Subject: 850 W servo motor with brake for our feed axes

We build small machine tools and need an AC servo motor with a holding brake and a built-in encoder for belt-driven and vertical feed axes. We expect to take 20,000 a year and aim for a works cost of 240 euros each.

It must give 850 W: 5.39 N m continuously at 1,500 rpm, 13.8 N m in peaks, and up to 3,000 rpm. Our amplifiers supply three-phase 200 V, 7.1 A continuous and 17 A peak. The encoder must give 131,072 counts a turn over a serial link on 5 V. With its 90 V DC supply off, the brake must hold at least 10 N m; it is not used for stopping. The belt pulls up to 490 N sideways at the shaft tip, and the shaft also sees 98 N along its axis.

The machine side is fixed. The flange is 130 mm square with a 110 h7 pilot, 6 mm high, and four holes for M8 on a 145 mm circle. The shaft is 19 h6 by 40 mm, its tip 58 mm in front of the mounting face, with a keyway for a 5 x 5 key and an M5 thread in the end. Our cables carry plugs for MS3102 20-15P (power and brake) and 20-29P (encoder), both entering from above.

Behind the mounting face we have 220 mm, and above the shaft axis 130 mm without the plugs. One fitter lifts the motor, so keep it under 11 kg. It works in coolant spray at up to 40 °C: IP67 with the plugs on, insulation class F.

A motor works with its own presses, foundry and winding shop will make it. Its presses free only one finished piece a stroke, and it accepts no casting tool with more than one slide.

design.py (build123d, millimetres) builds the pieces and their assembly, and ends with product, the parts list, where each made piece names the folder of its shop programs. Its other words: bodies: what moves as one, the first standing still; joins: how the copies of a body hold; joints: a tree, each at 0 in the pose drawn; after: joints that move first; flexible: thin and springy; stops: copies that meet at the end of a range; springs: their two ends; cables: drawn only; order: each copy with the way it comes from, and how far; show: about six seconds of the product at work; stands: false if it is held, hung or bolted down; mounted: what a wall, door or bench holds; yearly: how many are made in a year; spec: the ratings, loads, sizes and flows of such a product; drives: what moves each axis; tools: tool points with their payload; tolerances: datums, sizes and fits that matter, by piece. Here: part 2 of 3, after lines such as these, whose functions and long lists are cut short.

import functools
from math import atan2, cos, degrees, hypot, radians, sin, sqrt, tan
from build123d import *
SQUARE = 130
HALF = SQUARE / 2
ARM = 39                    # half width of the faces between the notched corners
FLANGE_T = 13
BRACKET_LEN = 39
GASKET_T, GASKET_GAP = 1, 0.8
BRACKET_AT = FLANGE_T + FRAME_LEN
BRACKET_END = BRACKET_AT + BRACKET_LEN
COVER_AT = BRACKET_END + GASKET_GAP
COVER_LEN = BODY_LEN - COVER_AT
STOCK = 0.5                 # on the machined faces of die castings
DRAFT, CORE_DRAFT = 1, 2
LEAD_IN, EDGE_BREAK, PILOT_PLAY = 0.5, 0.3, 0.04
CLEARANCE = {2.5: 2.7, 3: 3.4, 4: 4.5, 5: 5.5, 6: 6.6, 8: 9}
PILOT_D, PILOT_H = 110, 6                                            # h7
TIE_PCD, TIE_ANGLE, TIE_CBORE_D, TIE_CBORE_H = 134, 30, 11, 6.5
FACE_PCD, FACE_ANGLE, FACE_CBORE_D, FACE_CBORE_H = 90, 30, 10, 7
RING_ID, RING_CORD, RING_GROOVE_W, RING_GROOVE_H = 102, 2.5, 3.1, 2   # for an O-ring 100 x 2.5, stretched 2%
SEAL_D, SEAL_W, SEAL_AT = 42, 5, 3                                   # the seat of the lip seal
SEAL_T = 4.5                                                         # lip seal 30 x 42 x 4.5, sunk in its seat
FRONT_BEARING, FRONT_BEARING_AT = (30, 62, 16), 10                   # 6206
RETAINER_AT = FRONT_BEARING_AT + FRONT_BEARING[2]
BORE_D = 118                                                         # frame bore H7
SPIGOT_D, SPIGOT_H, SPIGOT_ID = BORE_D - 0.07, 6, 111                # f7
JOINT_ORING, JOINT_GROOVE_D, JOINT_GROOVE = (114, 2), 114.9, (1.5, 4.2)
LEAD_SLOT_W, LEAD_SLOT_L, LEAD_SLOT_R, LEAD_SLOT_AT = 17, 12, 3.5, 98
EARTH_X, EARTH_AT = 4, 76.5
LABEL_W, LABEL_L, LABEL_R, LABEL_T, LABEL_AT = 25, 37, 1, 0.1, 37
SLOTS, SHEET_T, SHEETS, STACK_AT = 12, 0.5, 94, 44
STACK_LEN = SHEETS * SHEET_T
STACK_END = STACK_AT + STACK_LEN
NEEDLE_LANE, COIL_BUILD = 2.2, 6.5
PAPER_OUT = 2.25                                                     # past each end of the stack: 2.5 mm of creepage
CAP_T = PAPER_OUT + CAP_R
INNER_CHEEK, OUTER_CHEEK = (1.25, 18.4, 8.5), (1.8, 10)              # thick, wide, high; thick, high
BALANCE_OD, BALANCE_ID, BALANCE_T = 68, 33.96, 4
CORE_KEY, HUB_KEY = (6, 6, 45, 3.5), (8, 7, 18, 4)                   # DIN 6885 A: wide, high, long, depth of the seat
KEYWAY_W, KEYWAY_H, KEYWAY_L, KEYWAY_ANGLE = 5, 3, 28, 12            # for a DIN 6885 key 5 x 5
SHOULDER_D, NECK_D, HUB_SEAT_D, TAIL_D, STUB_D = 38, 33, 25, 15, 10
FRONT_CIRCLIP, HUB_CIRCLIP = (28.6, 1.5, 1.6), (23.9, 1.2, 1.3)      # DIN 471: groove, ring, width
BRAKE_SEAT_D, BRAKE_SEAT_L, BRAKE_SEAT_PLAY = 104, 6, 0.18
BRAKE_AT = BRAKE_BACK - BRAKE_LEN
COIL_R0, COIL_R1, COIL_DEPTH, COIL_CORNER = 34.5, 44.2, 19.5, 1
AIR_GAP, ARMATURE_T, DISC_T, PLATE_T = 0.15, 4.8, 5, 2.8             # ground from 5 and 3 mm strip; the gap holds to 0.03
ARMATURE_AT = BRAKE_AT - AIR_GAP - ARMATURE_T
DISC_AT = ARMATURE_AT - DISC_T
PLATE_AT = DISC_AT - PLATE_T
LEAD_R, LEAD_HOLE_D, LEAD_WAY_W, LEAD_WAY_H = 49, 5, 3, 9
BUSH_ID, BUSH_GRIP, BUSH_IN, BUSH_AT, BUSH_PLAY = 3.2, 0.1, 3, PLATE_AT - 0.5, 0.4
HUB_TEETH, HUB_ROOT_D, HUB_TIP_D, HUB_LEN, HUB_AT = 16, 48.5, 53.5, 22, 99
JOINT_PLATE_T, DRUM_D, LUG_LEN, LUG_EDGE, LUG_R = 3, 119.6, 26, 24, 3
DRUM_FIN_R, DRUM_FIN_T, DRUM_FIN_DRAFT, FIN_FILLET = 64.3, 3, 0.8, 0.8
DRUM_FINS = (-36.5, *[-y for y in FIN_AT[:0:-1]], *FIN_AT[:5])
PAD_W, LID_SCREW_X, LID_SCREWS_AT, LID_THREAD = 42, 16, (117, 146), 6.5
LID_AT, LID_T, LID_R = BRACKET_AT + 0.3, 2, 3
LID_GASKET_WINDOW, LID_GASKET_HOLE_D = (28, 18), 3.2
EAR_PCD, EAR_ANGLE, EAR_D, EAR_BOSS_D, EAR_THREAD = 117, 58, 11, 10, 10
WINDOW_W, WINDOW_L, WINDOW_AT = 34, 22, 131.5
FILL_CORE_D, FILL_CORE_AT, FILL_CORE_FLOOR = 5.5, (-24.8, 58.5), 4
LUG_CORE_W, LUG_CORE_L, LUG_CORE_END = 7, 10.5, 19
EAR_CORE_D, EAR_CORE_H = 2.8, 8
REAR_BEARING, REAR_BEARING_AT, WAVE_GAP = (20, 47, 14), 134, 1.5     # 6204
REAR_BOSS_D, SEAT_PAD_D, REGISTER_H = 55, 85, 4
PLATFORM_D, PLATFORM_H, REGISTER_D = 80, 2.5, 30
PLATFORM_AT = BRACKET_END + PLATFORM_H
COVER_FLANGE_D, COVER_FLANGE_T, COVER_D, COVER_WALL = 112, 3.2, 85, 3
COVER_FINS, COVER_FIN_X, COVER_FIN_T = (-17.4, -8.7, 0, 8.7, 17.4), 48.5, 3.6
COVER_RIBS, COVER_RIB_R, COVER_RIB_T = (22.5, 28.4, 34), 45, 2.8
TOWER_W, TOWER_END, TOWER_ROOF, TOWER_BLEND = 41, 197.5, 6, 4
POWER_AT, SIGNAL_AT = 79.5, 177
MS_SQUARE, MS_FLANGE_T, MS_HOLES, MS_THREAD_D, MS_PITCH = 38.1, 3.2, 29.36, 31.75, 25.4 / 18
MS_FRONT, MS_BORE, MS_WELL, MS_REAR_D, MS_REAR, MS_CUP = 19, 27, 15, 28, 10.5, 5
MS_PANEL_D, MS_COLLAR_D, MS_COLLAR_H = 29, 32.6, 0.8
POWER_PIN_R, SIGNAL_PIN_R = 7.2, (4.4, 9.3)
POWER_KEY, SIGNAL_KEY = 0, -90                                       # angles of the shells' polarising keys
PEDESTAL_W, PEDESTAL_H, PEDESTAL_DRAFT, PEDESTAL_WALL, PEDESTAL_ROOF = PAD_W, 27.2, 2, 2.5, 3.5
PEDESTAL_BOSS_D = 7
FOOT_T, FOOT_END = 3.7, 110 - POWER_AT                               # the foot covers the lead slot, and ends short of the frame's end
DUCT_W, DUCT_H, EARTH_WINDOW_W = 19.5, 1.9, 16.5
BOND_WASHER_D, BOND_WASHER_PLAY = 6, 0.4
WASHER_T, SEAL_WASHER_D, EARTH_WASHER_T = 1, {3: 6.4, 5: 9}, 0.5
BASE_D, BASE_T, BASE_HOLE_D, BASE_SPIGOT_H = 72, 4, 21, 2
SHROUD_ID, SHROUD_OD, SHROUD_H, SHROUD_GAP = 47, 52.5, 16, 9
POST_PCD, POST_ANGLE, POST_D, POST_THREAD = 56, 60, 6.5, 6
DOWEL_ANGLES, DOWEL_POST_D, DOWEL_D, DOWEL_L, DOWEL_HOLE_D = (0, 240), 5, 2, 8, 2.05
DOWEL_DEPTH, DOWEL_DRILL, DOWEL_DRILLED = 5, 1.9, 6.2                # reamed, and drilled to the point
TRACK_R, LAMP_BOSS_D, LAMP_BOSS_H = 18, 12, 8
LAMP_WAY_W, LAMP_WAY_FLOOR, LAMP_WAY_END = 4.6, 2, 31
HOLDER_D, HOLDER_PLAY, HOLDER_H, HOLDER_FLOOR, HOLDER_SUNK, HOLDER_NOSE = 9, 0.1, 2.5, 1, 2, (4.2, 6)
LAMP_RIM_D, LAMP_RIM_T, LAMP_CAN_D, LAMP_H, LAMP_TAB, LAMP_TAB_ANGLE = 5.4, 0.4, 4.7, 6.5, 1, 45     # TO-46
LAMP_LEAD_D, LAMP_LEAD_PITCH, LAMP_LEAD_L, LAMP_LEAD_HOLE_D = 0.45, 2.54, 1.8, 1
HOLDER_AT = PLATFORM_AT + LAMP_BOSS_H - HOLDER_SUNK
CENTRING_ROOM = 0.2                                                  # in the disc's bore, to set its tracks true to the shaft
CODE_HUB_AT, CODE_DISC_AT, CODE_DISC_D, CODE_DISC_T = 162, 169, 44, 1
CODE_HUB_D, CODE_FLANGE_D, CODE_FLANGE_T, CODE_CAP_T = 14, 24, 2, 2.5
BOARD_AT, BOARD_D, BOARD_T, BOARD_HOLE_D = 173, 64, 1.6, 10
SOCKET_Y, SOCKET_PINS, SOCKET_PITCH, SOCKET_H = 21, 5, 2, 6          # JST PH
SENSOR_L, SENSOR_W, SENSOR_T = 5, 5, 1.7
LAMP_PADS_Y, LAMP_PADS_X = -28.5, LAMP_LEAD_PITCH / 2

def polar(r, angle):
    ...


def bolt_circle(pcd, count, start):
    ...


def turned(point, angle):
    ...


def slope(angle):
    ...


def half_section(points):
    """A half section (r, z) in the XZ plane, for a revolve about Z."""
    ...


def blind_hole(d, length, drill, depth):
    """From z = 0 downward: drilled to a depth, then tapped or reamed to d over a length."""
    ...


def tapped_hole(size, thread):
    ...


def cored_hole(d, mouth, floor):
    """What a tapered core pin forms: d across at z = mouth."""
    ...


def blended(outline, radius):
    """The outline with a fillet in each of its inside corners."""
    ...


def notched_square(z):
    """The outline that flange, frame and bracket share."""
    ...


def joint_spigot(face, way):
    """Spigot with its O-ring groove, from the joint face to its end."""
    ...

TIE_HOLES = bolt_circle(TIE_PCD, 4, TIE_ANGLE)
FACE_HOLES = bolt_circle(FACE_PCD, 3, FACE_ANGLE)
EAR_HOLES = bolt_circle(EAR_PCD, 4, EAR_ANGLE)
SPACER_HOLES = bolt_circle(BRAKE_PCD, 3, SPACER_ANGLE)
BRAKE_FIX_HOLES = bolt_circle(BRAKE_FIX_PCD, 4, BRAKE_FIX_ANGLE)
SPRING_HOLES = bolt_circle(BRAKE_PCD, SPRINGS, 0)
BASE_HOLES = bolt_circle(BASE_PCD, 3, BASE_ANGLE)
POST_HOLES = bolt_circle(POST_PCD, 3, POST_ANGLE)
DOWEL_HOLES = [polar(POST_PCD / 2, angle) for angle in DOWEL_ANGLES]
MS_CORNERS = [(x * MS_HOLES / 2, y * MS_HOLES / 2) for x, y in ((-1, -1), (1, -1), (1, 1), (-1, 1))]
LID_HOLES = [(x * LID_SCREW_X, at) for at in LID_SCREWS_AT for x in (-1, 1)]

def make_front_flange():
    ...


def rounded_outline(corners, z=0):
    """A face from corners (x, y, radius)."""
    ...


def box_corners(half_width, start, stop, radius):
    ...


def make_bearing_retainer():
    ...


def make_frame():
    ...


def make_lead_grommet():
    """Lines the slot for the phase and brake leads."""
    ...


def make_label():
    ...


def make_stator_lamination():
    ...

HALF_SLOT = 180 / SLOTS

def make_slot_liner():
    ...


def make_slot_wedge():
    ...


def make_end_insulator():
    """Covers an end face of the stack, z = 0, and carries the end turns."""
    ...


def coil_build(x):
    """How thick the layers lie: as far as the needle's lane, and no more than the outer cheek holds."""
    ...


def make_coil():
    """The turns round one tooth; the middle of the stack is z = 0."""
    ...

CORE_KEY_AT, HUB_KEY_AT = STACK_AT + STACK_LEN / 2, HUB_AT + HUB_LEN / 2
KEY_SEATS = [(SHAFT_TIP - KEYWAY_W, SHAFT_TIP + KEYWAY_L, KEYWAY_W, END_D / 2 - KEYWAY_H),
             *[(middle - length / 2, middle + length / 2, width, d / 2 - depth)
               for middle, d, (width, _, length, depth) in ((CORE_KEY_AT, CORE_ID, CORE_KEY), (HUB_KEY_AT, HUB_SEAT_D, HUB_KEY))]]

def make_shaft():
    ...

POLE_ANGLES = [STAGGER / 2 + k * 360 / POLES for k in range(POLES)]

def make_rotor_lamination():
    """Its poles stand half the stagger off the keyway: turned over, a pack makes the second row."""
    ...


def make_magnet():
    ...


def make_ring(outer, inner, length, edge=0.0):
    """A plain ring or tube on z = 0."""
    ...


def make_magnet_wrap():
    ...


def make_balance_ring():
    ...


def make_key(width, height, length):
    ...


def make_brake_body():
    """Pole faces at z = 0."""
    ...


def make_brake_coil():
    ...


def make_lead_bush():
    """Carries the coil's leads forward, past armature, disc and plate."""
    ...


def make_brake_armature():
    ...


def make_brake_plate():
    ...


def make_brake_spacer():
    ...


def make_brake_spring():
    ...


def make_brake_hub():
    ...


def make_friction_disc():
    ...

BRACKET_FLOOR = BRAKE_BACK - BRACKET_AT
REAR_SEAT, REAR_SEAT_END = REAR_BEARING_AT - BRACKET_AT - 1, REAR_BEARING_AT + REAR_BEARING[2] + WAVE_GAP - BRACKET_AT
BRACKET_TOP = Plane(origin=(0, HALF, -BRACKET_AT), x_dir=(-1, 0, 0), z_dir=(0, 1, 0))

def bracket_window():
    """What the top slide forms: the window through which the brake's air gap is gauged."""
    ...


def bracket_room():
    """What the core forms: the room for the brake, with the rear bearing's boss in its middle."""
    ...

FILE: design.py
@functools.cache
def lug_cores():
    """What the core forms in the four lugs, from the joint face."""
    x, y = TIE_HOLES[0]
    with BuildPart() as cores:
        with BuildSketch(Plane.XY.offset(-STOCK)):
            with PolarLocations(0, 4):
                with Locations((x - (LUG_CORE_L - LUG_CORE_W) / 2, y)):
                    SlotOverall(LUG_CORE_L, LUG_CORE_W)
        extrude(amount=LUG_CORE_END + STOCK, taper=CORE_DRAFT)
    return cores.part


@functools.cache
def bracket_casting():
    """Die casting, parted at the joint face, z = 0."""
    end, foot = BRACKET_LEN + STOCK, (Align.CENTER, Align.CENTER, Align.MIN)
    with BuildPart() as casting:
        extrude(notched_square(-STOCK), amount=JOINT_PLATE_T + STOCK, taper=DRAFT)
        # drum, with bosses for the cover screws and cooling fins on both flanks
        with BuildSketch(mode=Mode.PRIVATE) as drum:
            Circle(DRUM_D / 2)
            with Locations(*EAR_HOLES):
                Circle(EAR_BOSS_D / 2)
            for y in DRUM_FINS:
                with PolarLocations(0, 2):
                    with Locations((sqrt(DRUM_FIN_R ** 2 - y * y) - 6, y)):
                        SlotOverall(12, DRUM_FIN_T)
        extrude(blended(drum.sketch, FIN_FILLET), amount=end, taper=DRUM_FIN_DRAFT)
        # lugs for the four frame screws
        with BuildSketch():
            with PolarLocations(0, 4):
                with Locations((HALF - 0.1, ARM - 0.1)):
                    RectangleRounded(HALF - ARM - 3, ARM - LUG_EDGE, LUG_R, align=(Align.MAX, Align.MAX))
        extrude(amount=LUG_LEN, taper=DRAFT)
        with BuildSketch():
            with Locations((-LUG_EDGE, HALF - 0.1)):
                Rectangle(12, 12, align=(Align.CENTER, Align.MAX))
        extrude(amount=LUG_LEN, taper=DRAFT)
        # pad under the lid
        with BuildSketch(Plane.XY.offset(-STOCK)):
            with Locations((0, HALF + 2.4 * STOCK)):
                RectangleRounded(PAD_W + 1, 20, 1.5, align=(Align.CENTER, Align.MAX))
        extrude(amount=end + STOCK, taper=DRAFT)
        # spigot, and the platform for cover and encoder
        spigot, platform, mouth = BORE_D / 2 + STOCK, PLATFORM_D / 2 + STOCK, -SPIGOT_H - STOCK
        revolve(half_section([(0, mouth), (spigot, mouth), (spigot + 0.2, -STOCK), (0, -STOCK)]), Axis.Z)
        with Locations((0, 0, end)):
            Cone(platform + 0.15, platform, PLATFORM_H, align=foot)
        # cores in the lugs and the screw bosses
        add(lug_cores(), mode=Mode.SUBTRACT)
        with Locations(*TIE_HOLES):
            add(cored_hole(CLEARANCE[6] - 2 * STOCK, LUG_LEN, LUG_CORE_END), mode=Mode.SUBTRACT)
        with Locations(FILL_CORE_AT):
            add(cored_hole(FILL_CORE_D, LUG_LEN, FILL_CORE_FLOOR), mode=Mode.SUBTRACT)
        with Locations(*EAR_HOLES):
            add(cored_hole(EAR_CORE_D, end, end - EAR_CORE_H), mode=Mode.SUBTRACT)
        add(bracket_room(), mode=Mode.SUBTRACT)
        add(bracket_window(), mode=Mode.SUBTRACT)
    return casting.part


def bracket_bore():
    """Bearing seat and the encoder's register, from the front."""
    seat, register = REAR_BEARING[1] / 2 + 0.005, REGISTER_D / 2
    return [(seat + LEAD_IN, REAR_SEAT), (seat, REAR_SEAT + LEAD_IN), (seat, REAR_SEAT_END), (register, REAR_SEAT_END), (register, BRACKET_LEN + PLATFORM_H)]


def brake_register():
    step = BRACKET_FLOOR - REGISTER_H
    return [(BRAKE_SEAT_D / 2 + 1.5, step - 1.5), (BRAKE_SEAT_D / 2, step), (BRAKE_SEAT_D / 2, BRACKET_FLOOR), (SEAT_PAD_D / 2, BRACKET_FLOOR)]


SINK_D = 9.2                # for ISO 10642 M4


def make_rear_bracket():
    far, top = SQUARE, BRACKET_LEN + PLATFORM_H
    ear_hole, lid_hole = tapped_hole(4, EAR_THREAD), tapped_hole(3, LID_THREAD)
    with BuildPart() as bracket:
        add(bracket_casting())
        # joint face and spigot
        revolve(half_section([(far, 0), *joint_spigot(0, -1), (0, -SPIGOT_H), (0, -far), (far, -far)]), Axis.Z, mode=Mode.SUBTRACT)
        # rear face and platform
        r = (PLATFORM_D - PILOT_PLAY) / 2
        revolve(half_section([(far, BRACKET_LEN), (r, BRACKET_LEN), (r, top - LEAD_IN), (r - LEAD_IN, top), (0, top), (0, far), (far, far)]), Axis.Z, mode=Mode.SUBTRACT)
        revolve(half_section([(0, REAR_SEAT), *bracket_bore(), (0, top)]), Axis.Z, mode=Mode.SUBTRACT)
        revolve(half_section([*brake_register(), (SEAT_PAD_D / 2, brake_register()[0][1])]), Axis.Z, mode=Mode.SUBTRACT)
        # the pad lies flush with the frame
        with Locations((0, HALF, 0)):
            Box(far, 10, far, align=(Align.CENTER, Align.MIN, Align.CENTER), mode=Mode.SUBTRACT)
        with Locations(*[(x, y, LUG_LEN) for x, y in TIE_HOLES]):
            Hole(CLEARANCE[6] / 2, LUG_LEN)
        with Locations((0, 0, BRACKET_LEN)):
            with Locations(*EAR_HOLES):
                add(ear_hole, mode=Mode.SUBTRACT)
            with Locations(*BRAKE_FIX_HOLES):
                CounterSinkHole(CLEARANCE[4] / 2, SINK_D / 2, 6, 90)
        with Locations(*[(x, y, top) for x, y in BASE_HOLES]):
            Hole(3 / 2, 8)
        with Locations(*[BRACKET_TOP.location * Pos(x, at) for x, at in LID_HOLES]):
            add(lid_hole, mode=Mode.SUBTRACT)
    return bracket.part


# the lid and its gasket lie on the bracket's pad alone: Z up, Y toward the rear from the window's middle
LID_CORNERS = box_corners(PAD_W / 2, LID_AT - WINDOW_AT, BRACKET_END - WINDOW_AT, LID_R)
LID_HOLES_HERE = [(x, at - WINDOW_AT) for x, at in LID_HOLES]
LID_WINDOW_CORNERS = box_corners(LID_GASKET_WINDOW[0] / 2, -LID_GASKET_WINDOW[1] / 2, LID_GASKET_WINDOW[1] / 2, LID_R)


def make_brake_lid():
    with BuildPart() as lid:
        extrude(rounded_outline(LID_CORNERS), amount=LID_T)
        with Locations(*LID_HOLES_HERE):
            Hole(CLEARANCE[3] / 2)
    return lid.part


def make_lid_gasket():
    with BuildPart() as gasket:
        extrude(rounded_outline(LID_CORNERS), amount=GASKET_T)
        extrude(rounded_outline(LID_WINDOW_CORNERS), amount=GASKET_T, mode=Mode.SUBTRACT)
        with Locations(*LID_HOLES_HERE):
            Hole(LID_GASKET_HOLE_D / 2)
    return gasket.part


# ================================================================ encoder cover
COVER_TOP = Plane(origin=(0, HALF, SIGNAL_AT - COVER_AT), x_dir=(-1, 0, 0), z_dir=(0, 1, 0))
COVER_ROOM_D = PLATFORM_D - 2 * STOCK
TOWER_ROOM_W = TOWER_W - 2 * COVER_WALL
COVER_SEAT_H, GASKET_BORE = PLATFORM_H + 0.5, PLATFORM_D + 1


def cover_outline(z):
    """The flange of the cover, which its gasket follows."""
    with BuildSketch(Plane.XY.offset(z)) as outline:
        Circle(COVER_FLANGE_D / 2)
        with PolarLocations(0, 4):
            with Locations((EAR_HOLES[0][0] + EAR_D / 2, EAR_HOLES[0][1] + EAR_D / 2)):
                RectangleRounded(24, 24, 2.5, align=(Align.MAX, Align.MAX))
    return outline.sketch


@functools.cache
def cover_room():
    """What the core forms."""
    with BuildPart() as room:
        with BuildSketch(Plane.XZ) as section:
            depth = COVER_LEN - COVER_WALL
            Polygon((0, -STOCK), (COVER_ROOM_D / 2, -STOCK), (COVER_ROOM_D / 2 - depth * slope(1.5), depth), (0, depth), align=None)
            fillet(section.vertices().group_by(Axis.Y)[-1].sort_by(Axis.X)[-1], 2)
        revolve(axis=Axis.Z)
        with BuildSketch(Plane.XY.offset(-STOCK)):
            with Locations((0, HALF - TOWER_ROOF + 1)):
                RectangleRounded(TOWER_ROOM_W, 40, 2, align=(Align.CENTER, Align.MAX))
        extrude(amount=TOWER_END - COVER_AT - COVER_WALL + STOCK, taper=DRAFT)
    return room.part


@functools.cache
def cover_casting():
    """Die casting, parted at its joint face, z = 0."""
    with BuildPart() as casting:
        extrude(cover_outline(-STOCK), amount=COVER_FLANGE_T + STOCK, taper=CORE_DRAFT)
        fins = [(COVER_FIN_X, y, COVER_FIN_T) for y in COVER_FINS]
        fins += [(sqrt(COVER_RIB_R ** 2 - y * y) + 0.4, way * y, COVER_RIB_T) for y in COVER_RIBS for way in (-1, 1)]
        with BuildSketch(mode=Mode.PRIVATE) as drum:
            Circle(COVER_D / 2)
            for tip, y, thickness in fins:
                with Locations((0, y)):
                    SlotOverall(2 * tip, thickness)
        extrude(blended(drum.sketch, FIN_FILLET), amount=COVER_LEN, taper=DRUM_FIN_DRAFT)
        # tower for the encoder receptacle, blended into the drum
        with BuildSketch(mode=Mode.PRIVATE) as tower:
            Circle(COVER_D / 2 - 0.3)
            with Locations((0, HALF + 2.6 * STOCK)):
                RectangleRounded(TOWER_W + 1, 40, 1.5, align=(Align.CENTER, Align.MAX))
        extrude(Pos(0, 0, -STOCK) * blended(tower.sketch, TOWER_BLEND), amount=TOWER_END - COVER_AT + STOCK, taper=DRAFT)
        add(cover_room(), mode=Mode.SUBTRACT)
    return casting.part


def make_encoder_cover():
    far, r = SQUARE, PLATFORM_D / 2
    with BuildPart() as cover:
        add(cover_casting())
        revolve(half_section([(far, 0), (r + LEAD_IN, 0), (r, LEAD_IN), (r, COVER_SEAT_H), (0, COVER_SEAT_H), (0, -far), (far, -far)]), Axis.Z, mode=Mode.SUBTRACT)
        with Locations(COVER_TOP):
            Box(far, far, 10, align=(Align.CENTER, Align.CENTER, Align.MIN), mode=Mode.SUBTRACT)
        with BuildSketch(COVER_TOP):
            Circle(MS_PANEL_D / 2)
            with Locations(*MS_CORNERS):
                Circle(3 / 2)
        extrude(amount=-TOWER_ROOF - 2, mode=Mode.SUBTRACT)
        with Locations(*[(x, y, COVER_FLANGE_T) for x, y in EAR_HOLES]):
            Hole(CLEARANCE[4] / 2, COVER_FLANGE_T)
    return cover.part


def make_cover_gasket():
    outline = cover_outline(0)
    with BuildPart() as gasket:
        with BuildSketch():
            add(outline)
            with Locations((0, HALF)):
                RectangleRounded(PAD_W, 30, 1, align=(Align.CENTER, Align.MAX))
            Circle(GASKET_BORE / 2, mode=Mode.SUBTRACT)
            with Locations(*EAR_HOLES):
                Circle(CLEARANCE[4] / 2, mode=Mode.SUBTRACT)
        extrude(amount=GASKET_T)
    return gasket.part


# ================================================================ power pedestal (Z up, Y toward the rear)
DUCT_END = LEAD_SLOT_AT + LEAD_SLOT_L / 2 + 1.5 - POWER_AT
BOND_HOLES, PLAIN_HOLES = MS_CORNERS[:2], MS_CORNERS[2:]


@functools.cache
def pedestal_room():
    """What the core forms under the roof and the foot."""
    inside = PEDESTAL_W - 2 * PEDESTAL_WALL
    with BuildPart() as room:
        with BuildSketch(Plane.XY.offset(-STOCK)) as plan:
            Rectangle(inside, inside)
            with Locations(*[(x * 1.2, y * 1.2) for x, y in MS_CORNERS]):
                RectangleRounded(PEDESTAL_BOSS_D + 0.2 * MS_HOLES, PEDESTAL_BOSS_D + 0.2 * MS_HOLES, PEDESTAL_BOSS_D / 2, mode=Mode.SUBTRACT)
            fillet(plan.vertices().filter_by(lambda v: max(abs(v.X), abs(v.Y)) > inside / 2 - 0.01), 1.8)
        extrude(amount=PEDESTAL_H - PEDESTAL_ROOF + STOCK, taper=PEDESTAL_DRAFT)
        with BuildSketch(Plane.XY.offset(-STOCK)):
            RectangleRounded(DUCT_W + 0.5, DUCT_END, 3, align=(Align.CENTER, Align.MIN))
        extrude(amount=DUCT_H + STOCK, taper=5)
    return room.part


@functools.cache
def pedestal_casting():
    """Die casting, parted at its seat, z = 0."""
    with BuildPart() as casting:
        with BuildSketch(Plane.XY.offset(-STOCK)):
            RectangleRounded(PEDESTAL_W, PEDESTAL_W, 2.2)
        extrude(amount=PEDESTAL_H + 2 * STOCK, taper=PEDESTAL_DRAFT)
        with BuildSketch(Plane.XY.offset(-STOCK)):
            RectangleRounded(PEDESTAL_W, FOOT_END, 2.2, align=(Align.CENTER, Align.MIN))
        extrude(amount=FOOT_T + STOCK, taper=PEDESTAL_DRAFT)
        add(pedestal_room(), mode=Mode.SUBTRACT)
        # the screw holes are cored from both ends
        with Locations(*MS_CORNERS):
            for mouth in (-STOCK, PEDESTAL_H + STOCK):
                add(cored_hole(CLEARANCE[3] - STOCK, mouth, PEDESTAL_H / 2), mode=Mode.SUBTRACT)
    return casting.part


def make_power_pedestal():
    with BuildPart() as pedestal:
        add(pedestal_casting())
        split(bisect_by=Plane.XY, keep=Keep.TOP)
        split(bisect_by=Plane.XY.offset(PEDESTAL_H), keep=Keep.BOTTOM)
        with Locations((0, 0, PEDESTAL_H)):
            Hole(MS_PANEL_D / 2, MS_REAR + 1)
        with Locations(*MS_CORNERS):
            Hole(CLEARANCE[3] / 2)
    return pedestal.part


def pedestal_gasket_outlines():
    """Corners (x, y, radius) of the rim and of the window, which is narrower between the bonding washers. It lies on the frame alone."""
    half = PEDESTAL_W / 2
    side = [(EARTH_WINDOW_W / 2, 4 - half, 3), (EARTH_WINDOW_W / 2, -5, 1), (DUCT_W / 2, 0, 1), (DUCT_W / 2, DUCT_END, 3)]
    return box_corners(half, -half, FOOT_END, 2.2), [*side, *[(-x, y, r) for x, y, r in reversed(side)]]


def make_pedestal_gasket():
    rim, window = (rounded_outline(corners) for corners in pedestal_gasket_outlines())
    with BuildPart() as gasket:
        extrude(rim, amount=GASKET_T)
        extrude(window, amount=GASKET_T, mode=Mode.SUBTRACT)
        with Locations(*PLAIN_HOLES):
            Hole(CLEARANCE[3] / 2)
        with Locations(*BOND_HOLES):
            Hole((BOND_WASHER_D + BOND_WASHER_PLAY) / 2)
    return gasket.part


# ================================================================ encoder
POST_H = BOARD_AT - PLATFORM_AT


@functools.cache
def base_casting():
    """Die casting, parted at its seat, z = 0."""
    foot, top = (Align.CENTER, Align.CENTER, Align.MIN), POST_H + STOCK
    spigot, hole = REGISTER_D / 2 + STOCK, BASE_HOLE_D / 2
    with BuildPart() as casting:
        revolve(half_section([(hole, -BASE_SPIGOT_H - STOCK), (spigot, -BASE_SPIGOT_H - STOCK), (spigot + 0.15, -STOCK), (BASE_D / 2, -STOCK), (BASE_D / 2 - 0.2, BASE_T),
                              (SHROUD_OD / 2 + 0.8, BASE_T), (SHROUD_OD / 2, BASE_T + 0.8), (SHROUD_OD / 2 - 0.4, SHROUD_H), (SHROUD_ID / 2 + 0.4, SHROUD_H),
                              (SHROUD_ID / 2, BASE_T + 0.8), (SHROUD_ID / 2 - 0.8, BASE_T), (hole + 0.4, BASE_T)]), Axis.Z)
        # gap in the shroud for the lamp's lead
        with BuildSketch(Plane.XZ.offset(TRACK_R)):
            with Locations((0, SHROUD_H)):
                Trapezoid(SHROUD_GAP + 1, SHROUD_H - LAMP_BOSS_H + 1, 87, align=(Align.CENTER, Align.MIN), rotation=180)
        extrude(amount=BASE_D / 2, mode=Mode.SUBTRACT)
        with Locations(*POST_HOLES):
            Cone(POST_D / 2 + top * slope(CORE_DRAFT), POST_D / 2, top, align=foot)
        with Locations(*DOWEL_HOLES):
            Cone(DOWEL_POST_D / 2 + top * slope(CORE_DRAFT), DOWEL_POST_D / 2, top, align=foot)
        with Locations((0, -TRACK_R)):
            Cone(LAMP_BOSS_D / 2 + 0.4, LAMP_BOSS_D / 2, LAMP_BOSS_H, align=foot)
        # the way for the lamp's leads, from under its holder out through the shroud
        with BuildSketch(Plane.XY.offset(LAMP_WAY_FLOOR)):
            with Locations((0, -(TRACK_R + LAMP_WAY_END - LAMP_WAY_W / 2) / 2)):
                SlotCenterToCenter(LAMP_WAY_END - LAMP_WAY_W / 2 - TRACK_R, LAMP_WAY_W, rotation=90)
        extrude(amount=LAMP_BOSS_H, taper=-CORE_DRAFT, mode=Mode.SUBTRACT)
    return casting.part


def base_spigot():
    r = (REGISTER_D - PILOT_PLAY) / 2
    return [(r - LEAD_IN, -BASE_SPIGOT_H), (r, LEAD_IN - BASE_SPIGOT_H), (r, 0)]


def make_encoder_base():
    hole, dowel_hole = tapped_hole(2.5, POST_THREAD), blind_hole(DOWEL_D, DOWEL_DEPTH, DOWEL_DRILL, DOWEL_DRILLED)
    with BuildPart() as base:
        add(base_casting())
        revolve(half_section([(0, -BASE_SPIGOT_H), *base_spigot(), (BASE_D, 0), (BASE_D, -10), (0, -10)]), Axis.Z, mode=Mode.SUBTRACT)
        split(bisect_by=Plane.XY.offset(POST_H), keep=Keep.BOTTOM)
        with Locations(*[(x, y, POST_H) for x, y in POST_HOLES]):
            add(hole, mode=Mode.SUBTRACT)
        with Locations(*BASE_HOLES):
            Hole(CLEARANCE[3] / 2)
        with Locations((0, -TRACK_R, LAMP_BOSS_H)):
            Hole(HOLDER_D / 2, HOLDER_SUNK)
        with Locations(*[(x, y, POST_H) for x, y in DOWEL_HOLES]):
            add(dowel_hole, mode=Mode.SUBTRACT)
    return base.part


LAMP_LEADS = [(-LAMP_LEAD_PITCH / 2, 0), (LAMP_LEAD_PITCH / 2, 0)]


@functools.cache
def holder_seat():
    """What the mould forms in the holder's top: the seat for the can's rim, and the notch for its tab."""
    with BuildPart() as seat:
        with BuildSketch(Plane.XY.offset(HOLDER_FLOOR)):
            Circle((LAMP_RIM_D + HOLDER_PLAY) / 2)
            Rectangle(HOLDER_D, LAMP_TAB + 2 * HOLDER_PLAY, rotation=LAMP_TAB_ANGLE, align=(Align.MIN, Align.CENTER))
        extrude(amount=HOLDER_H)
    return seat.part


def make_lamp_holder():
    """Aims the lamp, and keeps its can and leads off the casting; its nose lies in the leads' way and clocks it."""
    seat = holder_seat()
    with BuildPart() as holder:
        with BuildSketch():
            Circle((HOLDER_D - HOLDER_PLAY) / 2)
            Rectangle(*HOLDER_NOSE, align=(Align.CENTER, Align.MAX))
        extrude(amount=HOLDER_H)
        add(seat, mode=Mode.SUBTRACT)
        with Locations(*LAMP_LEADS):
            Hole(LAMP_LEAD_HOLE_D / 2)
    return holder.part


CODE_HUB_DEPTH = CODE_DISC_AT - CODE_HUB_AT
CODE_HUB_LEN = CODE_HUB_DEPTH + CODE_CAP_T


def make_encoder_hub():
    """Screwed to the shaft before the disc is centred on it; the angle from disc to poles is stored on the board."""
    r, flange, seat = CODE_HUB_D / 2, CODE_FLANGE_D / 2, CODE_HUB_DEPTH
    with BuildPart() as hub:
        revolve(half_section([(STUB_D / 2 + LEAD_IN, 0), (r, 0), (r, seat - CODE_FLANGE_T), (flange, seat - CODE_FLANGE_T), (flange, seat), (r, seat),
                              (r, CODE_HUB_LEN - LEAD_IN), (r - LEAD_IN, CODE_HUB_LEN), (CLEARANCE[4] / 2, CODE_HUB_LEN), (CLEARANCE[4] / 2, seat),
                              (STUB_D / 2, seat), (STUB_D / 2, LEAD_IN)]), Axis.Z)
    return hub.part


def make_code_disc():
    return make_ring(CODE_DISC_D, CODE_HUB_D + CENTRING_ROOM, CODE_DISC_T)


SOCKET_HOLES = [((k - SOCKET_PINS // 2) * SOCKET_PITCH, SOCKET_Y) for k in range(SOCKET_PINS)]
LAMP_PADS = [(-LAMP_PADS_X, LAMP_PADS_Y), (LAMP_PADS_X, LAMP_PADS_Y)]


def make_encoder_board():
    with BuildPart() as board:
        add(make_ring(BOARD_D, BOARD_HOLE_D, BOARD_T))
        with Locations(*POST_HOLES):
            Hole(CLEARANCE[2.5] / 2)
        with Locations(*DOWEL_HOLES):
            Hole(DOWEL_HOLE_D / 2)
        with Locations(*SOCKET_HOLES, *LAMP_PADS):
            Hole(0.75 / 2)
    return board.part


def make_lamp():
    """Its header stands on z = 0; the two leads leave through it, and go on as insulated wires."""
    rim, can = LAMP_RIM_D / 2, LAMP_CAN_D / 2
    with BuildPart() as lamp:
        with BuildSketch(Plane.XZ) as section:
            Polygon((0, 0), (rim, 0), (rim, LAMP_RIM_T), (can, LAMP_RIM_T), (can, LAMP_H), (0, LAMP_H), align=None)
            fillet(section.vertices().group_by(Axis.Y)[-1].sort_by(Axis.X)[-1], 2)
        revolve(axis=Axis.Z)
        with BuildSketch():
            Rectangle(rim + LAMP_TAB, LAMP_TAB, rotation=LAMP_TAB_ANGLE, align=(Align.MIN, Align.CENTER))
        extrude(amount=LAMP_RIM_T)
        with BuildSketch():
            with Locations(*LAMP_LEADS):
                Circle(LAMP_LEAD_D / 2)
        extrude(amount=-LAMP_LEAD_L)
    return lamp.part


def make_sensor():
    with BuildPart() as sensor:
        Box(SENSOR_L, SENSOR_W, SENSOR_T, align=(Align.CENTER, Align.CENTER, Align.MAX))
    return sensor.part


SOCKET_L = (SOCKET_PINS - 1) * SOCKET_PITCH + 3.9


def make_board_socket():
    foot = (Align.CENTER, Align.CENTER, Align.MIN)
    with BuildPart() as socket:
        with Locations((0, -0.55)):
            Box(SOCKET_L, 4.5, SOCKET_H, align=foot)
        with Locations((0, -0.55, 1.5)):
            Box(SOCKET_L - 1.2, 3.3, SOCKET_H, align=foot, mode=Mode.SUBTRACT)
        with Locations((0, 1.4, 2.5)):
            Box(SOCKET_L - 4.9, 1, SOCKET_H, align=foot, mode=Mode.SUBTRACT)       # polarising slot
        with GridLocations(SOCKET_PITCH, 0, SOCKET_PINS, 1):
            Box(0.5, 0.5, 3.4, align=(Align.CENTER, Align.CENTER, Align.MAX))
    return socket.part


PLUG_H, PLUG_GRIP = 6.5, 0.04


def make_harness_plug():
    foot = (Align.CENTER, Align.CENTER, Align.MIN)
    with BuildPart() as plug:
        with Locations((0, -0.55)):
            Box(SOCKET_L - 1.2 + PLUG_GRIP, 3.3 + PLUG_GRIP, PLUG_H, align=foot)
        with Locations((0, 1.3, 1.5)):
            Box(SOCKET_L - 5.1, 0.8, 3, align=foot)                                # polarising rib
        with Locations((0, -0.55, PLUG_H - 1.5)):
            Box(SOCKET_L, 4.5, 1.5, align=foot)
    return plug.part


# ================================================================ standard parts
MS_FLOOR = MS_FLANGE_T + MS_FRONT - MS_WELL
# insert 20-15: A to F clockwise as seen on the pins, with the key between F and A
POWER_PINS = {"G": (0, 0), **{name: polar(POWER_PIN_R, POWER_KEY - 30 - 60 * k) for k, name in enumerate("ABCDEF")}}
SIGNAL_RING = dict(zip("MLKJHGFEDCBA", bolt_circle(2 * SIGNAL_PIN_R[1], 12, SIGNAL_KEY)))   # insert 20-29: A to M clockwise from the key
SIGNAL_PINS = [*SIGNAL_RING.values(), *bolt_circle(2 * SIGNAL_PIN_R[0], 4, 45), (0, 0)]
POWER_PIN_D, SIGNAL_PIN_D = 2.4, 1.6                                 # contact sizes 12 and 16
PIN_COLLAR, PIN_COLLAR_L = 0.6, 3

def make_receptacle(pins, pin_d, key):
    """Shell and insert; the flange lies on z = 0."""
    crest, top = MS_THREAD_D / 2, MS_FLANGE_T + MS_FRONT
    root = crest - 0.7
    thread = []
    for k in range(10):
        z = MS_FLANGE_T + 2.6 + k * MS_PITCH
        thread += [(root, z + 0.1), (crest, z + MS_PITCH / 2 - 0.1), (crest, z + MS_PITCH / 2 + 0.1), (root, z + MS_PITCH - 0.1)]
    with BuildPart() as shell:
        with BuildSketch():
            RectangleRounded(MS_SQUARE, MS_SQUARE, 3.5)
        extrude(amount=MS_FLANGE_T)
        revolve(half_section([(0, -MS_REAR), (MS_REAR_D / 2 - LEAD_IN, -MS_REAR), (MS_REAR_D / 2, LEAD_IN - MS_REAR), (MS_REAR_D / 2, 0), (MS_COLLAR_D / 2, 0),
                              (MS_COLLAR_D / 2, MS_FLANGE_T + MS_COLLAR_H), (root, MS_FLANGE_T + MS_COLLAR_H), *thread,
                              (root, top - LEAD_IN), (root - LEAD_IN, top), (MS_BORE / 2, top), (MS_BORE / 2, MS_FLOOR), (0, MS_FLOOR)]), Axis.Z)
        with Locations(Rot(0, 0, key) * Pos(MS_BORE / 2, 0, MS_FLOOR)):
            Box(2.4, 2.2, MS_WELL - 1, align=(Align.CENTER, Align.CENTER, Align.MIN))   # polarising key
        with Locations(*MS_CORNERS):
            Hole(3.2 / 2)
        with Locations(*pins):
            Hole(pin_d / 2)
            Cylinder(pin_d / 2 + PIN_COLLAR, PIN_COLLAR_L, mode=Mode.SUBTRACT)
    return shell.part


def make_contact(d, below_rim):
    """A pin with its solder cup, and the collar that holds it in the insert."""
    tip = MS_FLANGE_T + MS_FRONT - below_rim
    with BuildPart() as pin:
        with Locations((0, 0, -MS_REAR - MS_CUP)):
            Cylinder(d / 2, tip + MS_REAR + MS_CUP, align=(Align.CENTER, Align.CENTER, Align.MIN))
        fillet(pin.edges().sort_by(Axis.Z)[-1], 0.45 * d)
        Cylinder(d / 2 + PIN_COLLAR, PIN_COLLAR_L)
    return pin.part


def make_receptacle_gasket():
    with BuildPart() as gasket:
        with BuildSketch():
            RectangleRounded(MS_SQUARE, MS_SQUARE, 3.5)
            Circle(MS_PANEL_D / 2, mode=Mode.SUBTRACT)
            with Locations(*MS_CORNERS):
                Circle(CLEARANCE[3] / 2, mode=Mode.SUBTRACT)
        extrude(amount=GASKET_T)
    return gasket.part


LUG_T, LUG_H = 0.8, 7
LUG_WAY = (POWER_PINS["D"][0] + EARTH_X, POWER_AT + POWER_PINS["D"][1] - EARTH_AT)       # from the earth screw to under pin D
LUG_REACH, LUG_ANGLE = hypot(*LUG_WAY), degrees(atan2(-LUG_WAY[0], LUG_WAY[1]))


def make_earth_lug():
    """Ring terminal with its barrel bent upright."""
    foot = (Align.CENTER, Align.CENTER, Align.MIN)
    with BuildPart() as lug:
        Cylinder(3.5, LUG_T, align=foot)
        with Locations((0, LUG_REACH / 2)):
            Box(3.4, LUG_REACH, LUG_T, align=foot)
        with Locations((0, LUG_REACH)):
            Cylinder(1.8, LUG_H, align=foot)
        Hole(4.3 / 2)
    return lug.part


def make_cap_screw(size, length):
    """ISO 4762."""
    head, key = {3: (5.5, 2.5), 4: (7, 3), 5: (8.5, 4), 6: (10, 5)}[size]
    tip = 0.1 * size
    with BuildPart() as screw:
        revolve(half_section([(0, -length), (size / 2 - tip, -length), (size / 2, tip - length), (size / 2, 0), (head / 2, 0),
                              (head / 2, size - tip), (head / 2 - tip, size), (0, size)]), Axis.Z)
        with BuildSketch(Plane.XY.offset(size)):
            RegularPolygon(key / 2, 6, major_radius=False)
        extrude(amount=-0.55 * size, mode=Mode.SUBTRACT)
    return screw.part


def make_pan_screw(size, length):
    """ISO 7045."""
    head, high = {2.5: (5, 2.1), 3: (5.6, 2.4), 4: (8, 3.1)}[size]
    tip = 0.1 * size
    with BuildPart() as screw:
        with BuildSketch(Plane.XZ) as section:
            Polygon((0, -length), (size / 2 - tip, -length), (size / 2, tip - length), (size / 2, 0), (head / 2, 0), (head / 2, high), (0, high), align=None)
            fillet(section.vertices().group_by(Axis.Y)[-1].sort_by(Axis.X)[-1], 0.55 * high)
        revolve(axis=Axis.Z)
        with BuildSketch(Plane.XY.offset(high)):
            Rectangle(size, 0.22 * size)
            Rectangle(0.22 * size, size)
        extrude(amount=-0.6 * high, mode=Mode.SUBTRACT)
    return screw.part


def make_countersunk_screw(length):
    """ISO 10642 M4."""
    with BuildPart() as screw:
        revolve(half_section([(0, -length), (1.6, -length), (2, 0.4 - length), (2, -2.48), (4.48, 0), (0, 0)]), Axis.Z)
        with BuildSketch():
            RegularPolygon(2.5 / 2, 6, major_radius=False)
        extrude(amount=-1.8, mode=Mode.SUBTRACT)
    return screw.part


def make_o_ring(bore, cord):
    with BuildPart() as ring:
        Torus((bore + cord) / 2, cord / 2)
    return ring.part


def make_bearing_ring(size, outer):
    """The outer ring with its seals and its row of balls, or the inner ring with its raceway."""
    bore, outside, width = size
    between, pitch, ball = bore + 0.32 * (outside - bore), (bore + outside) / 4, 0.15 * (outside - bore)
    with BuildPart() as ring:
        add(make_ring(outside, between + 0.1, width, LEAD_IN) if outer else make_ring(between, bore, width, LEAD_IN))
        with Locations((0, 0, width / 2)):
            if outer:
                Torus(pitch, ball)
            else:
                Torus(pitch, ball + 0.02, mode=Mode.SUBTRACT)
    return ring.part


def make_oil_seal():
    """Rubber-cased, with its press allowance; the lip points to the front, z = 0."""
    r, lip = SEAL_D / 2 + 0.1, FRONT_BEARING[0] / 2
    with BuildPart() as seal:
        revolve(half_section([(r, 0.4), (r, SEAL_T), (lip + 1, SEAL_T), (lip + 0.6, 2.6), (lip - 0.4, 1.4), (lip + 0.7, 0.5), (lip + 2.2, 0.5),
                              (lip + 2.2, SEAL_T - 1.4), (r - 1.4, SEAL_T - 1.4), (r - 1.4, 0), (r - 0.4, 0)]), Axis.Z)
    return seal.part


def make_snap_ring(groove, thickness):
    """DIN 471."""
    with BuildPart() as ring:
        with BuildSketch():
            with Locations((0.7, 0)):
                Circle(groove / 2 + 2.6)
            with Locations((-groove / 2 - 2, 3), (-groove / 2 - 2, -3)):
                Circle(2.3)
                Circle(1, mode=Mode.SUBTRACT)
            Circle(groove / 2, mode=Mode.SUBTRACT)
            Rectangle(groove, 1.6, align=(Align.MAX, Align.CENTER), mode=Mode.SUBTRACT)
        extrude(amount=thickness)
    return ring.part


def make_wave_washer():
    return make_ring(REAR_BEARING[1] - 0.6, REAR_BEARING[1] - 7, WAVE_GAP)


def make_sealing_washer(size):
    """A steel ring with a rubber lip that closes on the shank."""
    return make_ring(SEAL_WASHER_D[size], size + 0.1, WASHER_T)


def make_earth_washer():
    """DIN 6798 A 4.3, pressed flat."""
    return make_ring(8, 4.3, EARTH_WASHER_T)


def make_bond_washer():
    """DIN 6798 A 3.2: its teeth stand 1.2 high when free, and are pressed to the gasket's gap."""
    return make_ring(BOND_WASHER_D, 3.2, GASKET_GAP)


def make_dowel():
    """ISO 2338."""
    with BuildPart() as dowel:
        Cylinder(DOWEL_D / 2, DOWEL_L, align=(Align.CENTER, Align.CENTER, Align.MIN))
        chamfer(dowel.edges().filter_by(GeomType.CIRCLE), DOWEL_D / 10)
    return dowel.part


# ================================================================ places
MOTOR = Plane(origin=(0, 0, HALF), x_dir=(-1, 0, 0), z_dir=(0, 1, 0)).location
ROTOR = MOTOR * Rot(0, 0, 180 - KEYWAY_ANGLE)
OVER = Rot(180, 0, 0)
PEDESTAL = Pos(0, POWER_AT, SQUARE + GASKET_GAP)
POWER = PEDESTAL * Pos(0, 0, PEDESTAL_H + GASKET_GAP)
SIGNAL = Pos(0, SIGNAL_AT, SQUARE + GASKET_GAP)
LID = Pos(0, WINDOW_AT, SQUARE + GASKET_GAP)
SQUEEZE = (GASKET_T - GASKET_GAP) / 2
TEETH = [k * 360 / SLOTS for k in range(SLOTS)]


def at(station, x=0, y=0):
    return MOTOR * Pos(x, y, station)


def on_rotor(station, x=0):
    return ROTOR * Pos(x, 0, station)


def world(x, y, station):
    return [round(-x, 2), round(station, 2), round(HALF + y, 2)]


if __name__ == "__main__":
    stator_sheet, rotor_sheet, coil, magnet = make_stator_lamination(), make_rotor_lamination(), make_coil(), make_magnet()
    insulator, liner, wedge, bond_washer, dowel = make_end_insulator(), make_slot_liner(), make_slot_wedge(), make_bond_washer(), make_dowel()
    balance_ring, spacer, spring, washer = make_balance_ring(), make_brake_spacer(), make_brake_spring(), make_sealing_washer(3)
    joint_ring, ms_gasket = make_o_ring(*JOINT_ORING), make_receptacle_gasket()
    power_pin, signal_pin = make_contact(POWER_PIN_D, 2.5), make_contact(SIGNAL_PIN_D, 6)
    flange_screw, bracket_screw, face_screw = make_cap_screw(6, 20), make_cap_screw(6, 40), make_cap_screw(5, 30)
    plate_screw, cover_screw, pedestal_screw = make_cap_screw(4, 20), make_cap_screw(4, 12), make_cap_screw(3, 38)
    brake_screw, lid_screw, pan_screw, board_screw = make_countersunk_screw(12), make_pan_screw(3, 8), make_pan_screw(3, 10), make_pan_screw(2.5, 6)
    face_washer, face_seat = make_sealing_washer(5), FACE_CBORE_H - PILOT_H - WASHER_T
    groove_middle = sum(JOINT_GROOVE) / 2
    assembly = Compound(children=[
        at(FLANGE_T) * make_frame(),  # Frame-1
        at(0) * make_front_flange(),  # Front flange-1
        at(BRACKET_AT) * make_rear_bracket(),  # Rear bracket-1
        at(COVER_AT) * make_encoder_cover(),  # Encoder cover-1
        PEDESTAL * make_power_pedestal(),  # Power pedestal-1
        Pos(0, LABEL_AT, SQUARE) * make_label(),  # Label-1
        at(RING_GROOVE_H - PILOT_H - RING_CORD / 2) * make_o_ring(RING_ID, RING_CORD),  # Face ring-1
        *[at(z) * joint_ring for z in (FLANGE_T + groove_middle, BRACKET_AT - groove_middle)],  # Joint ring
        *[at(TIE_CBORE_H, x, y) * OVER * flange_screw for x, y in TIE_HOLES],  # Flange screw
        *[at(BRACKET_AT + LUG_LEN, x, y) * bracket_screw for x, y in TIE_HOLES],  # Bracket screw
        *[at(face_seat, x, y) * face_washer for x, y in FACE_HOLES],  # Face washer
        *[at(face_seat, x, y) * OVER * face_screw for x, y in FACE_HOLES],  # Face screw
        at(SEAL_AT) * make_oil_seal(),  # Oil seal-1
        at(FRONT_BEARING_AT) * make_bearing_ring(FRONT_BEARING, True),  # Front bearing outer-1
        on_rotor(FRONT_BEARING_AT) * make_bearing_ring(FRONT_BEARING, False),  # Front bearing inner-1
        at(RETAINER_AT) * make_bearing_retainer(),  # Bearing retainer-1
        at(REAR_BEARING_AT) * make_bearing_ring(REAR_BEARING, True),  # Rear bearing outer-1
        on_rotor(REAR_BEARING_AT) * make_bearing_ring(REAR_BEARING, False),  # Rear bearing inner-1
        at(REAR_BEARING_AT + REAR_BEARING[2]) * make_wave_washer(),  # Wave washer-1
        *[at(STACK_AT + k * SHEET_T) * stator_sheet for k in range(SHEETS)],  # Stator lamination
        *[at(z) * way * insulator for z, way in ((STACK_AT, OVER), (STACK_END, Pos()))],  # End insulator
        *[at(STACK_AT - PAPER_OUT) * Rot(0, 0, a + HALF_SLOT) * liner for a in TEETH],  # Slot liner
        *[at(STACK_AT - PAPER_OUT) * Rot(0, 0, a + HALF_SLOT) * wedge for a in TEETH],  # Slot wedge
        *[at(STACK_AT + STACK_LEN / 2) * Rot(0, 0, a) * coil for a in TEETH],  # Coil
        ROTOR * make_shaft(),  # Shaft-1
        *[on_rotor(STACK_AT + k * SHEET_T) * (Pos(0, 0, SHEET_T) * OVER if k >= SHEETS / 2 else Pos()) * rotor_sheet for k in range(SHEETS)],  # Rotor lamination
        *[on_rotor(z) * way * Rot(0, 0, a) * magnet for z, way in ((STACK_AT, Pos()), (STACK_END, OVER)) for a in POLE_ANGLES],  # Magnet
        on_rotor(STACK_AT) * make_magnet_wrap(),  # Magnet wrap-1
        *[on_rotor(z) * balance_ring for z in (STACK_AT - BALANCE_T, STACK_END)],  # Balance ring
        on_rotor(CORE_KEY_AT, KEY_SEATS[1][3]) * make_key(*CORE_KEY[:3]),  # Core key-1
        on_rotor(HUB_KEY_AT, KEY_SEATS[2][3]) * make_key(*HUB_KEY[:3]),  # Hub key-1
        on_rotor(FRONT_BEARING_AT - FRONT_CIRCLIP[1]) * make_snap_ring(*FRONT_CIRCLIP[:2]),  # Bearing snap ring-1
        on_rotor(HUB_AT + HUB_LEN) * make_snap_ring(*HUB_CIRCLIP[:2]),  # Hub snap ring-1
        on_rotor(HUB_AT) * make_brake_hub(),  # Brake hub-1
        on_rotor(DISC_AT) * make_friction_disc(),  # Friction disc-1
        at(BRAKE_AT) * make_brake_body(),  # Brake body-1
        at(BRAKE_AT) * make_brake_coil(),  # Brake coil-1
        at(BUSH_AT, 0, LEAD_R) * make_lead_bush(),  # Lead bush-1
        at(ARMATURE_AT) * make_brake_armature(),  # Brake armature-1
        at(PLATE_AT) * make_brake_plate(),  # Brake plate-1
        *[at(DISC_AT, x, y) * spacer for x, y in SPACER_HOLES],  # Brake spacer
        *[at(BRAKE_AT - AIR_GAP, x, y) * spring for x, y in SPRING_HOLES],  # Brake spring
        *[at(PLATE_AT, x, y) * OVER * plate_screw for x, y in SPACER_HOLES],  # Plate screw
        *[at(BRACKET_END - 0.12, x, y) * brake_screw for x, y in BRAKE_FIX_HOLES],  # Brake screw
        at(PLATFORM_AT) * make_encoder_base(),  # Encoder base-1
        *[at(PLATFORM_AT + BASE_T, x, y) * pan_screw for x, y in BASE_HOLES],  # Base screw
        at(HOLDER_AT, 0, -TRACK_R) * make_lamp_holder(),  # Lamp holder-1
        at(HOLDER_AT + HOLDER_FLOOR, 0, -TRACK_R) * make_lamp(),  # Lamp-1
        *[at(BOARD_AT - DOWEL_DEPTH, x, y) * dowel for x, y in DOWEL_HOLES],  # Board dowel
        on_rotor(CODE_HUB_AT) * make_encoder_hub(),  # Encoder hub-1
        on_rotor(CODE_DISC_AT) * make_code_disc(),  # Code disc-1
        on_rotor(CODE_HUB_AT + CODE_HUB_LEN) * make_cap_screw(4, 10),  # Centre screw-1
        at(BOARD_AT) * make_encoder_board(),  # Encoder board-1
        at(BOARD_AT, 0, -TRACK_R) * make_sensor(),  # Photodiode array-1
        at(BOARD_AT + BOARD_T, 0, SOCKET_Y) * make_board_socket(),  # Board socket-1
        at(BOARD_AT + BOARD_T + 1.5, 0, SOCKET_Y) * make_harness_plug(),  # Harness plug-1
        *[at(BOARD_AT + BOARD_T, x, y) * board_screw for x, y in POST_HOLES],  # Board screw
        at(BRACKET_END - SQUEEZE) * make_cover_gasket(),  # Cover gasket-1
        *[at(COVER_AT + COVER_FLANGE_T, x, y) * cover_screw for x, y in EAR_HOLES],  # Cover screw
        Pos(0, POWER_AT, SQUARE - SQUEEZE) * make_pedestal_gasket(),  # Pedestal gasket-1
        *[PEDESTAL * Pos(x, y, -GASKET_GAP) * bond_washer for x, y in BOND_HOLES],  # Bonding washer
        LID * make_brake_lid(),  # Brake lid-1
        LID * Pos(0, 0, SQUEEZE - GASKET_T) * make_lid_gasket(),  # Lid gasket-1
        *[LID * Pos(x, y, LID_T) * lid_screw for x, y in LID_HOLES_HERE],  # Lid screw
        *[place * Pos(0, 0, SQUEEZE - GASKET_T) * ms_gasket for place in (POWER, SIGNAL)],  # Receptacle gasket
        POWER * make_receptacle(POWER_PINS.values(), POWER_PIN_D, POWER_KEY),  # Power receptacle-1
        *[POWER * Pos(x, y) * power_pin for x, y in POWER_PINS.values()],  # Power pin
        *[place * Pos(x, y, MS_FLANGE_T) * washer for place in (POWER, SIGNAL) for x, y in MS_CORNERS],  # Sealing washer
        *[POWER * Pos(x, y, MS_FLANGE_T + WASHER_T) * pedestal_screw for x, y in MS_CORNERS],  # Pedestal screw
        SIGNAL * make_receptacle(SIGNAL_PINS, SIGNAL_PIN_D, SIGNAL_KEY),  # Encoder receptacle-1
        *[SIGNAL * Pos(x, y) * signal_pin for x, y in SIGNAL_PINS],  # Encoder pin
        *[SIGNAL * Pos(x, y, MS_FLANGE_T + WASHER_T) * pan_screw for x, y in MS_CORNERS],  # Receptacle screw
        Pos(-EARTH_X, EARTH_AT, SQUARE) * Rot(0, 0, LUG_ANGLE) * make_earth_lug(),  # Earth lug-1
        Pos(-EARTH_X, EARTH_AT, SQUARE + LUG_T) * make_earth_washer(),  # Earth washer-1
        Pos(-EARTH_X, EARTH_AT, SQUARE + LUG_T + EARTH_WASHER_T) * make_pan_screw(4, 6),  # Earth screw-1
        Pos(0, LEAD_SLOT_AT, SQUARE) * make_lead_grommet(),  # Lead grommet-1
    ])


# ================================================================ wiring
def lead(d, colour, *points):
    """A wire through points (x, y, station, dx, dy, dz) of the motor's own axes."""
    def heading(dx, dy, dz):
        length = hypot(dx, dy, dz)
        return [round(-dx / length, 3), round(dz / length, 3), round(dy / length, 3)]
    return {"d": d, "finish": colour, "through": [["stator", world(*p[:3]), heading(*p[3:])] for p in points]}


def round_the_axis(r, angle, station, outward=0.0, rearward=0.0, way=1):
    """A point of a wire that runs round the axis."""
    return (*polar(r, angle), station, *turned((outward, way), angle), rearward)


def coil_end(r):
    return STACK_END + CAP_T + coil_build(r) - 0.2


COIL_TAIL = 4               # degrees from a tooth's middle back to the start of its coil, and on to the finish
JUMPER_D, JUMPER_AT, STAR_R, PHASE_R = 1.3, STACK_END + CAP_T + COIL_BUILD + 1, 50.5, 49.6
JUMPER_LANE = 1.5


def jumper(start, stop, r, colour):
    """Sleeved winding wire from a coil's end at one angle to another's, tied down on the end turns."""
    steps = max(2, round((stop - start) / 15))
    middle = [round_the_axis(r, start + (stop - start) * k / steps, JUMPER_AT) for k in range(1, steps)]
    return lead(JUMPER_D, colour, round_the_axis(r, start, coil_end(r) + 0.3, rearward=0.4), *middle, round_the_axis(r, stop, coil_end(r) + 0.3, rearward=-0.4))


def cup(pin):
    return -POWER_PINS[pin][0], POWER_CUPS, POWER_AT + POWER_PINS[pin][1]


def phase_lead(angle, pin, colour):
    """From the joined starts of a phase's two paths, over the insulator's cheek, through the grommet and past the earth lug to its cup."""
    x0, y0 = polar(PHASE_R, angle)
    x, y, z = cup(pin)
    lane, inward = 0.84 * x, -x / POWER_PIN_R
    over = STACK_END + OUTER_CHEEK[1] + 1.5
    return lead(2.4, colour, (x0, y0, coil_end(PHASE_R) + 1.2, 1.2 * inward, 1, 0.4), (x0 / 3, 52.8 - 1.5 * abs(inward), over, 0.9 * inward, 1, 0),
                (lane, 59.3, LEAD_SLOT_AT + 2.5, 0.1 * inward, 1, -0.5), (0.9 * lane, 68, LEAD_SLOT_AT - 6, 0.35 * inward, 0.6, -1),
                (0.5 * lane, 71.3, EARTH_CUP[2], 0, 0.35, -1), (x, y, z, -0.4 * inward, 1, -0.4))


def brake_lead(side, pin, colour):
    """Through the bush, then up through the grommet between the phase leads, all inside the joint's O-ring."""
    x, y, z = cup(pin)
    pair, lane = 0.72 * side, 2.5 * side
    return lead(1.4, colour, (pair, COIL_R1 - 0.2, BRAKE_AT + LEAD_WAY_H - 1, 0, 1, 0), (pair, LEAD_R, BRAKE_AT + BUSH_IN, 0, 0, -1), (pair, LEAD_R, BUSH_AT, 0, 0, -1),
                (0.9 * lane, 53, 103.3, 0.15 * side, 1, -0.5), (lane, 61, LEAD_SLOT_AT + 2, 0, 1, -0.6), (lane, 70, LEAD_SLOT_AT - 4.5, 0, 1, -0.8), (x, y, z, 0, 1, -0.3))


def signal_lead(k, pin, colour, dip):
    """With a loop behind the board, long enough to draw the cover back and pull the plug; it dips to pass the others."""
    x, z = -SIGNAL_RING[pin][0], SIGNAL_AT + SIGNAL_RING[pin][1]
    plug, top = -SOCKET_HOLES[k][0], BOARD_AT + BOARD_T + 1.5 + PLUG_H
    level, (u, v) = top + 6, LOOP_CENTRE
    return lead(1.1, colour, (plug, SOCKET_Y - 0.55, top, 0, 0, 1), (plug, SOCKET_Y - 6.55, level, 0, -1, 0), (plug, v, level, 0, -1, 0),
                (u, v - u + plug, level, 1, 0, 0), (2 * u - plug, v, level, 0, 1, 0), (2 * u - plug - 8, 22 - plug, level, -1, 1.2, 0),
                ((x + u - plug) / 2, 34, level - dip, x - u + plug, 24, z - level), (x, SIGNAL_CUPS, z, 0, 1, 0))


def lamp_lead(x, y):
    """From under the holder, out along its way in the base, and up to the board."""
    start, bend = HOLDER_AT + HOLDER_FLOOR - LAMP_LEAD_L, 2.2
    return lead(0.7, "#c87818 plastic", (x, -TRACK_R, start, 0, 0, -1), (x, -TRACK_R - bend, start - bend, 0, -1, 0), (x, y + bend, start - bend, 0, -1, 0),
                (x, y, start, 0, 0, 1), (x, y, BOARD_AT, 0, 0, 1))


POWER_CUPS = HALF + 2 * GASKET_GAP + PEDESTAL_H - MS_REAR - MS_CUP
SIGNAL_CUPS = HALF + GASKET_GAP - MS_REAR - MS_CUP
PHASES = [(60, "C", "blue plastic", 44.5), (90, "B", "white plastic", 46), (120, "A", "red plastic", 47.5)]
SIGNALS = [("J", "green plastic", 4), ("D", "white plastic", 4), ("C", "blue plastic", 6), ("G", "black plastic", 0), ("H", "red plastic", 2)]
LOOP_CENTRE = (12, -4)
EARTH_CUP = cup("D")
PACKS = (range(1, SHEETS // 2 + 1), range(SHEETS // 2 + 1, SHEETS + 1))


def copies(name, count, first=1):
    return [f"{name}-{k}" for k in range(first, first + count)]


def put(names, way=None, travel=None, **more):
    step = {"put": [names] if isinstance(names, str) else names, **more}
    return {**step, "from": way, "travel": travel} if way else step


FRONT, REAR, ABOVE = [0, -1, 0], [0, 1, 0], [0, 0, 1]
KEY_WAY = [round(cos(radians(KEYWAY_ANGLE)), 4), 0, round(sin(radians(KEYWAY_ANGLE)), 4)]
POWER_RECEPTACLE = "JL04V-2E20-15PE box receptacle (MS3102 20-15), 7 pins, 250 V 23 A, earth pin D bonded to its shell"
SIGNAL_RECEPTACLE = "97F3102E20-29P sealed box receptacle (MS3102 20-29), 17 pins, 500 V 13 A"
BEARING_6206, BEARING_6204 = "sealed deep-groove ball bearing 6206-2RS 30 x 62 x 16", "sealed deep-groove ball bearing 6204-2RS 20 x 47 x 14"
BLACK_SCREW, BLACK_PAINT = "blackened steel", "#1b1d20 paint"


product = {
    "name": "AC servo motor, 850 W, 200 V, 130 mm flange, with holding brake and 17-bit encoder",
    "yearly": 20000,
    "pieces": {
        # bores, joint faces and the spots under earth lug and bonding washers stay bare on the painted pieces; one finish each
        "Frame": {"folder": "frame", "material": "aluminium 6063-T6", "finish": BLACK_PAINT},
        "Front flange": {"folder": "front_flange", "material": "aluminium A380", "finish": "aluminium"},
        "Rear bracket": {"folder": "rear_bracket", "material": "aluminium A380", "finish": BLACK_PAINT},
        "Encoder cover": {"folder": "encoder_cover", "material": "aluminium A380", "finish": BLACK_PAINT},
        "Power pedestal": {"folder": "power_pedestal", "material": "aluminium A380", "finish": BLACK_PAINT},
        "Brake lid": {"folder": "brake_lid", "material": "galvanised steel DX51D", "finish": BLACK_PAINT},
        "Label": {"folder": "label", "material": "PET", "finish": "white plastic"},
        "Bearing retainer": {"folder": "bearing_retainer", "material": "mild steel S235", "finish": "zinc steel"},
        "Stator lamination": {"folder": "stator_lamination", "material": "electrical steel M400-50A", "finish": "steel"},
        "End insulator": {"folder": "end_insulator", "material": "PPS-GF40", "finish": "#e8e2cf plastic"},
        # liner and wedge are class F laminate, polyester film faced with aramid paper; named by its film
        "Slot liner": {"folder": "slot_liner", "material": "PET", "finish": "#efe6c8 plastic"},
        "Slot wedge": {"folder": "slot_wedge", "material": "PET", "finish": "#efe6c8 plastic"},
        "Shaft": {"folder": "shaft", "material": "steel C45", "finish": "steel"},
        "Rotor lamination": {"folder": "rotor_lamination", "material": "electrical steel M400-50A", "finish": "steel"},
        "Balance ring": {"folder": "balance_ring", "material": "brass C260", "finish": "brass"},
        "Brake hub": {"folder": "brake_hub", "material": "sintered steel", "finish": "steel"},
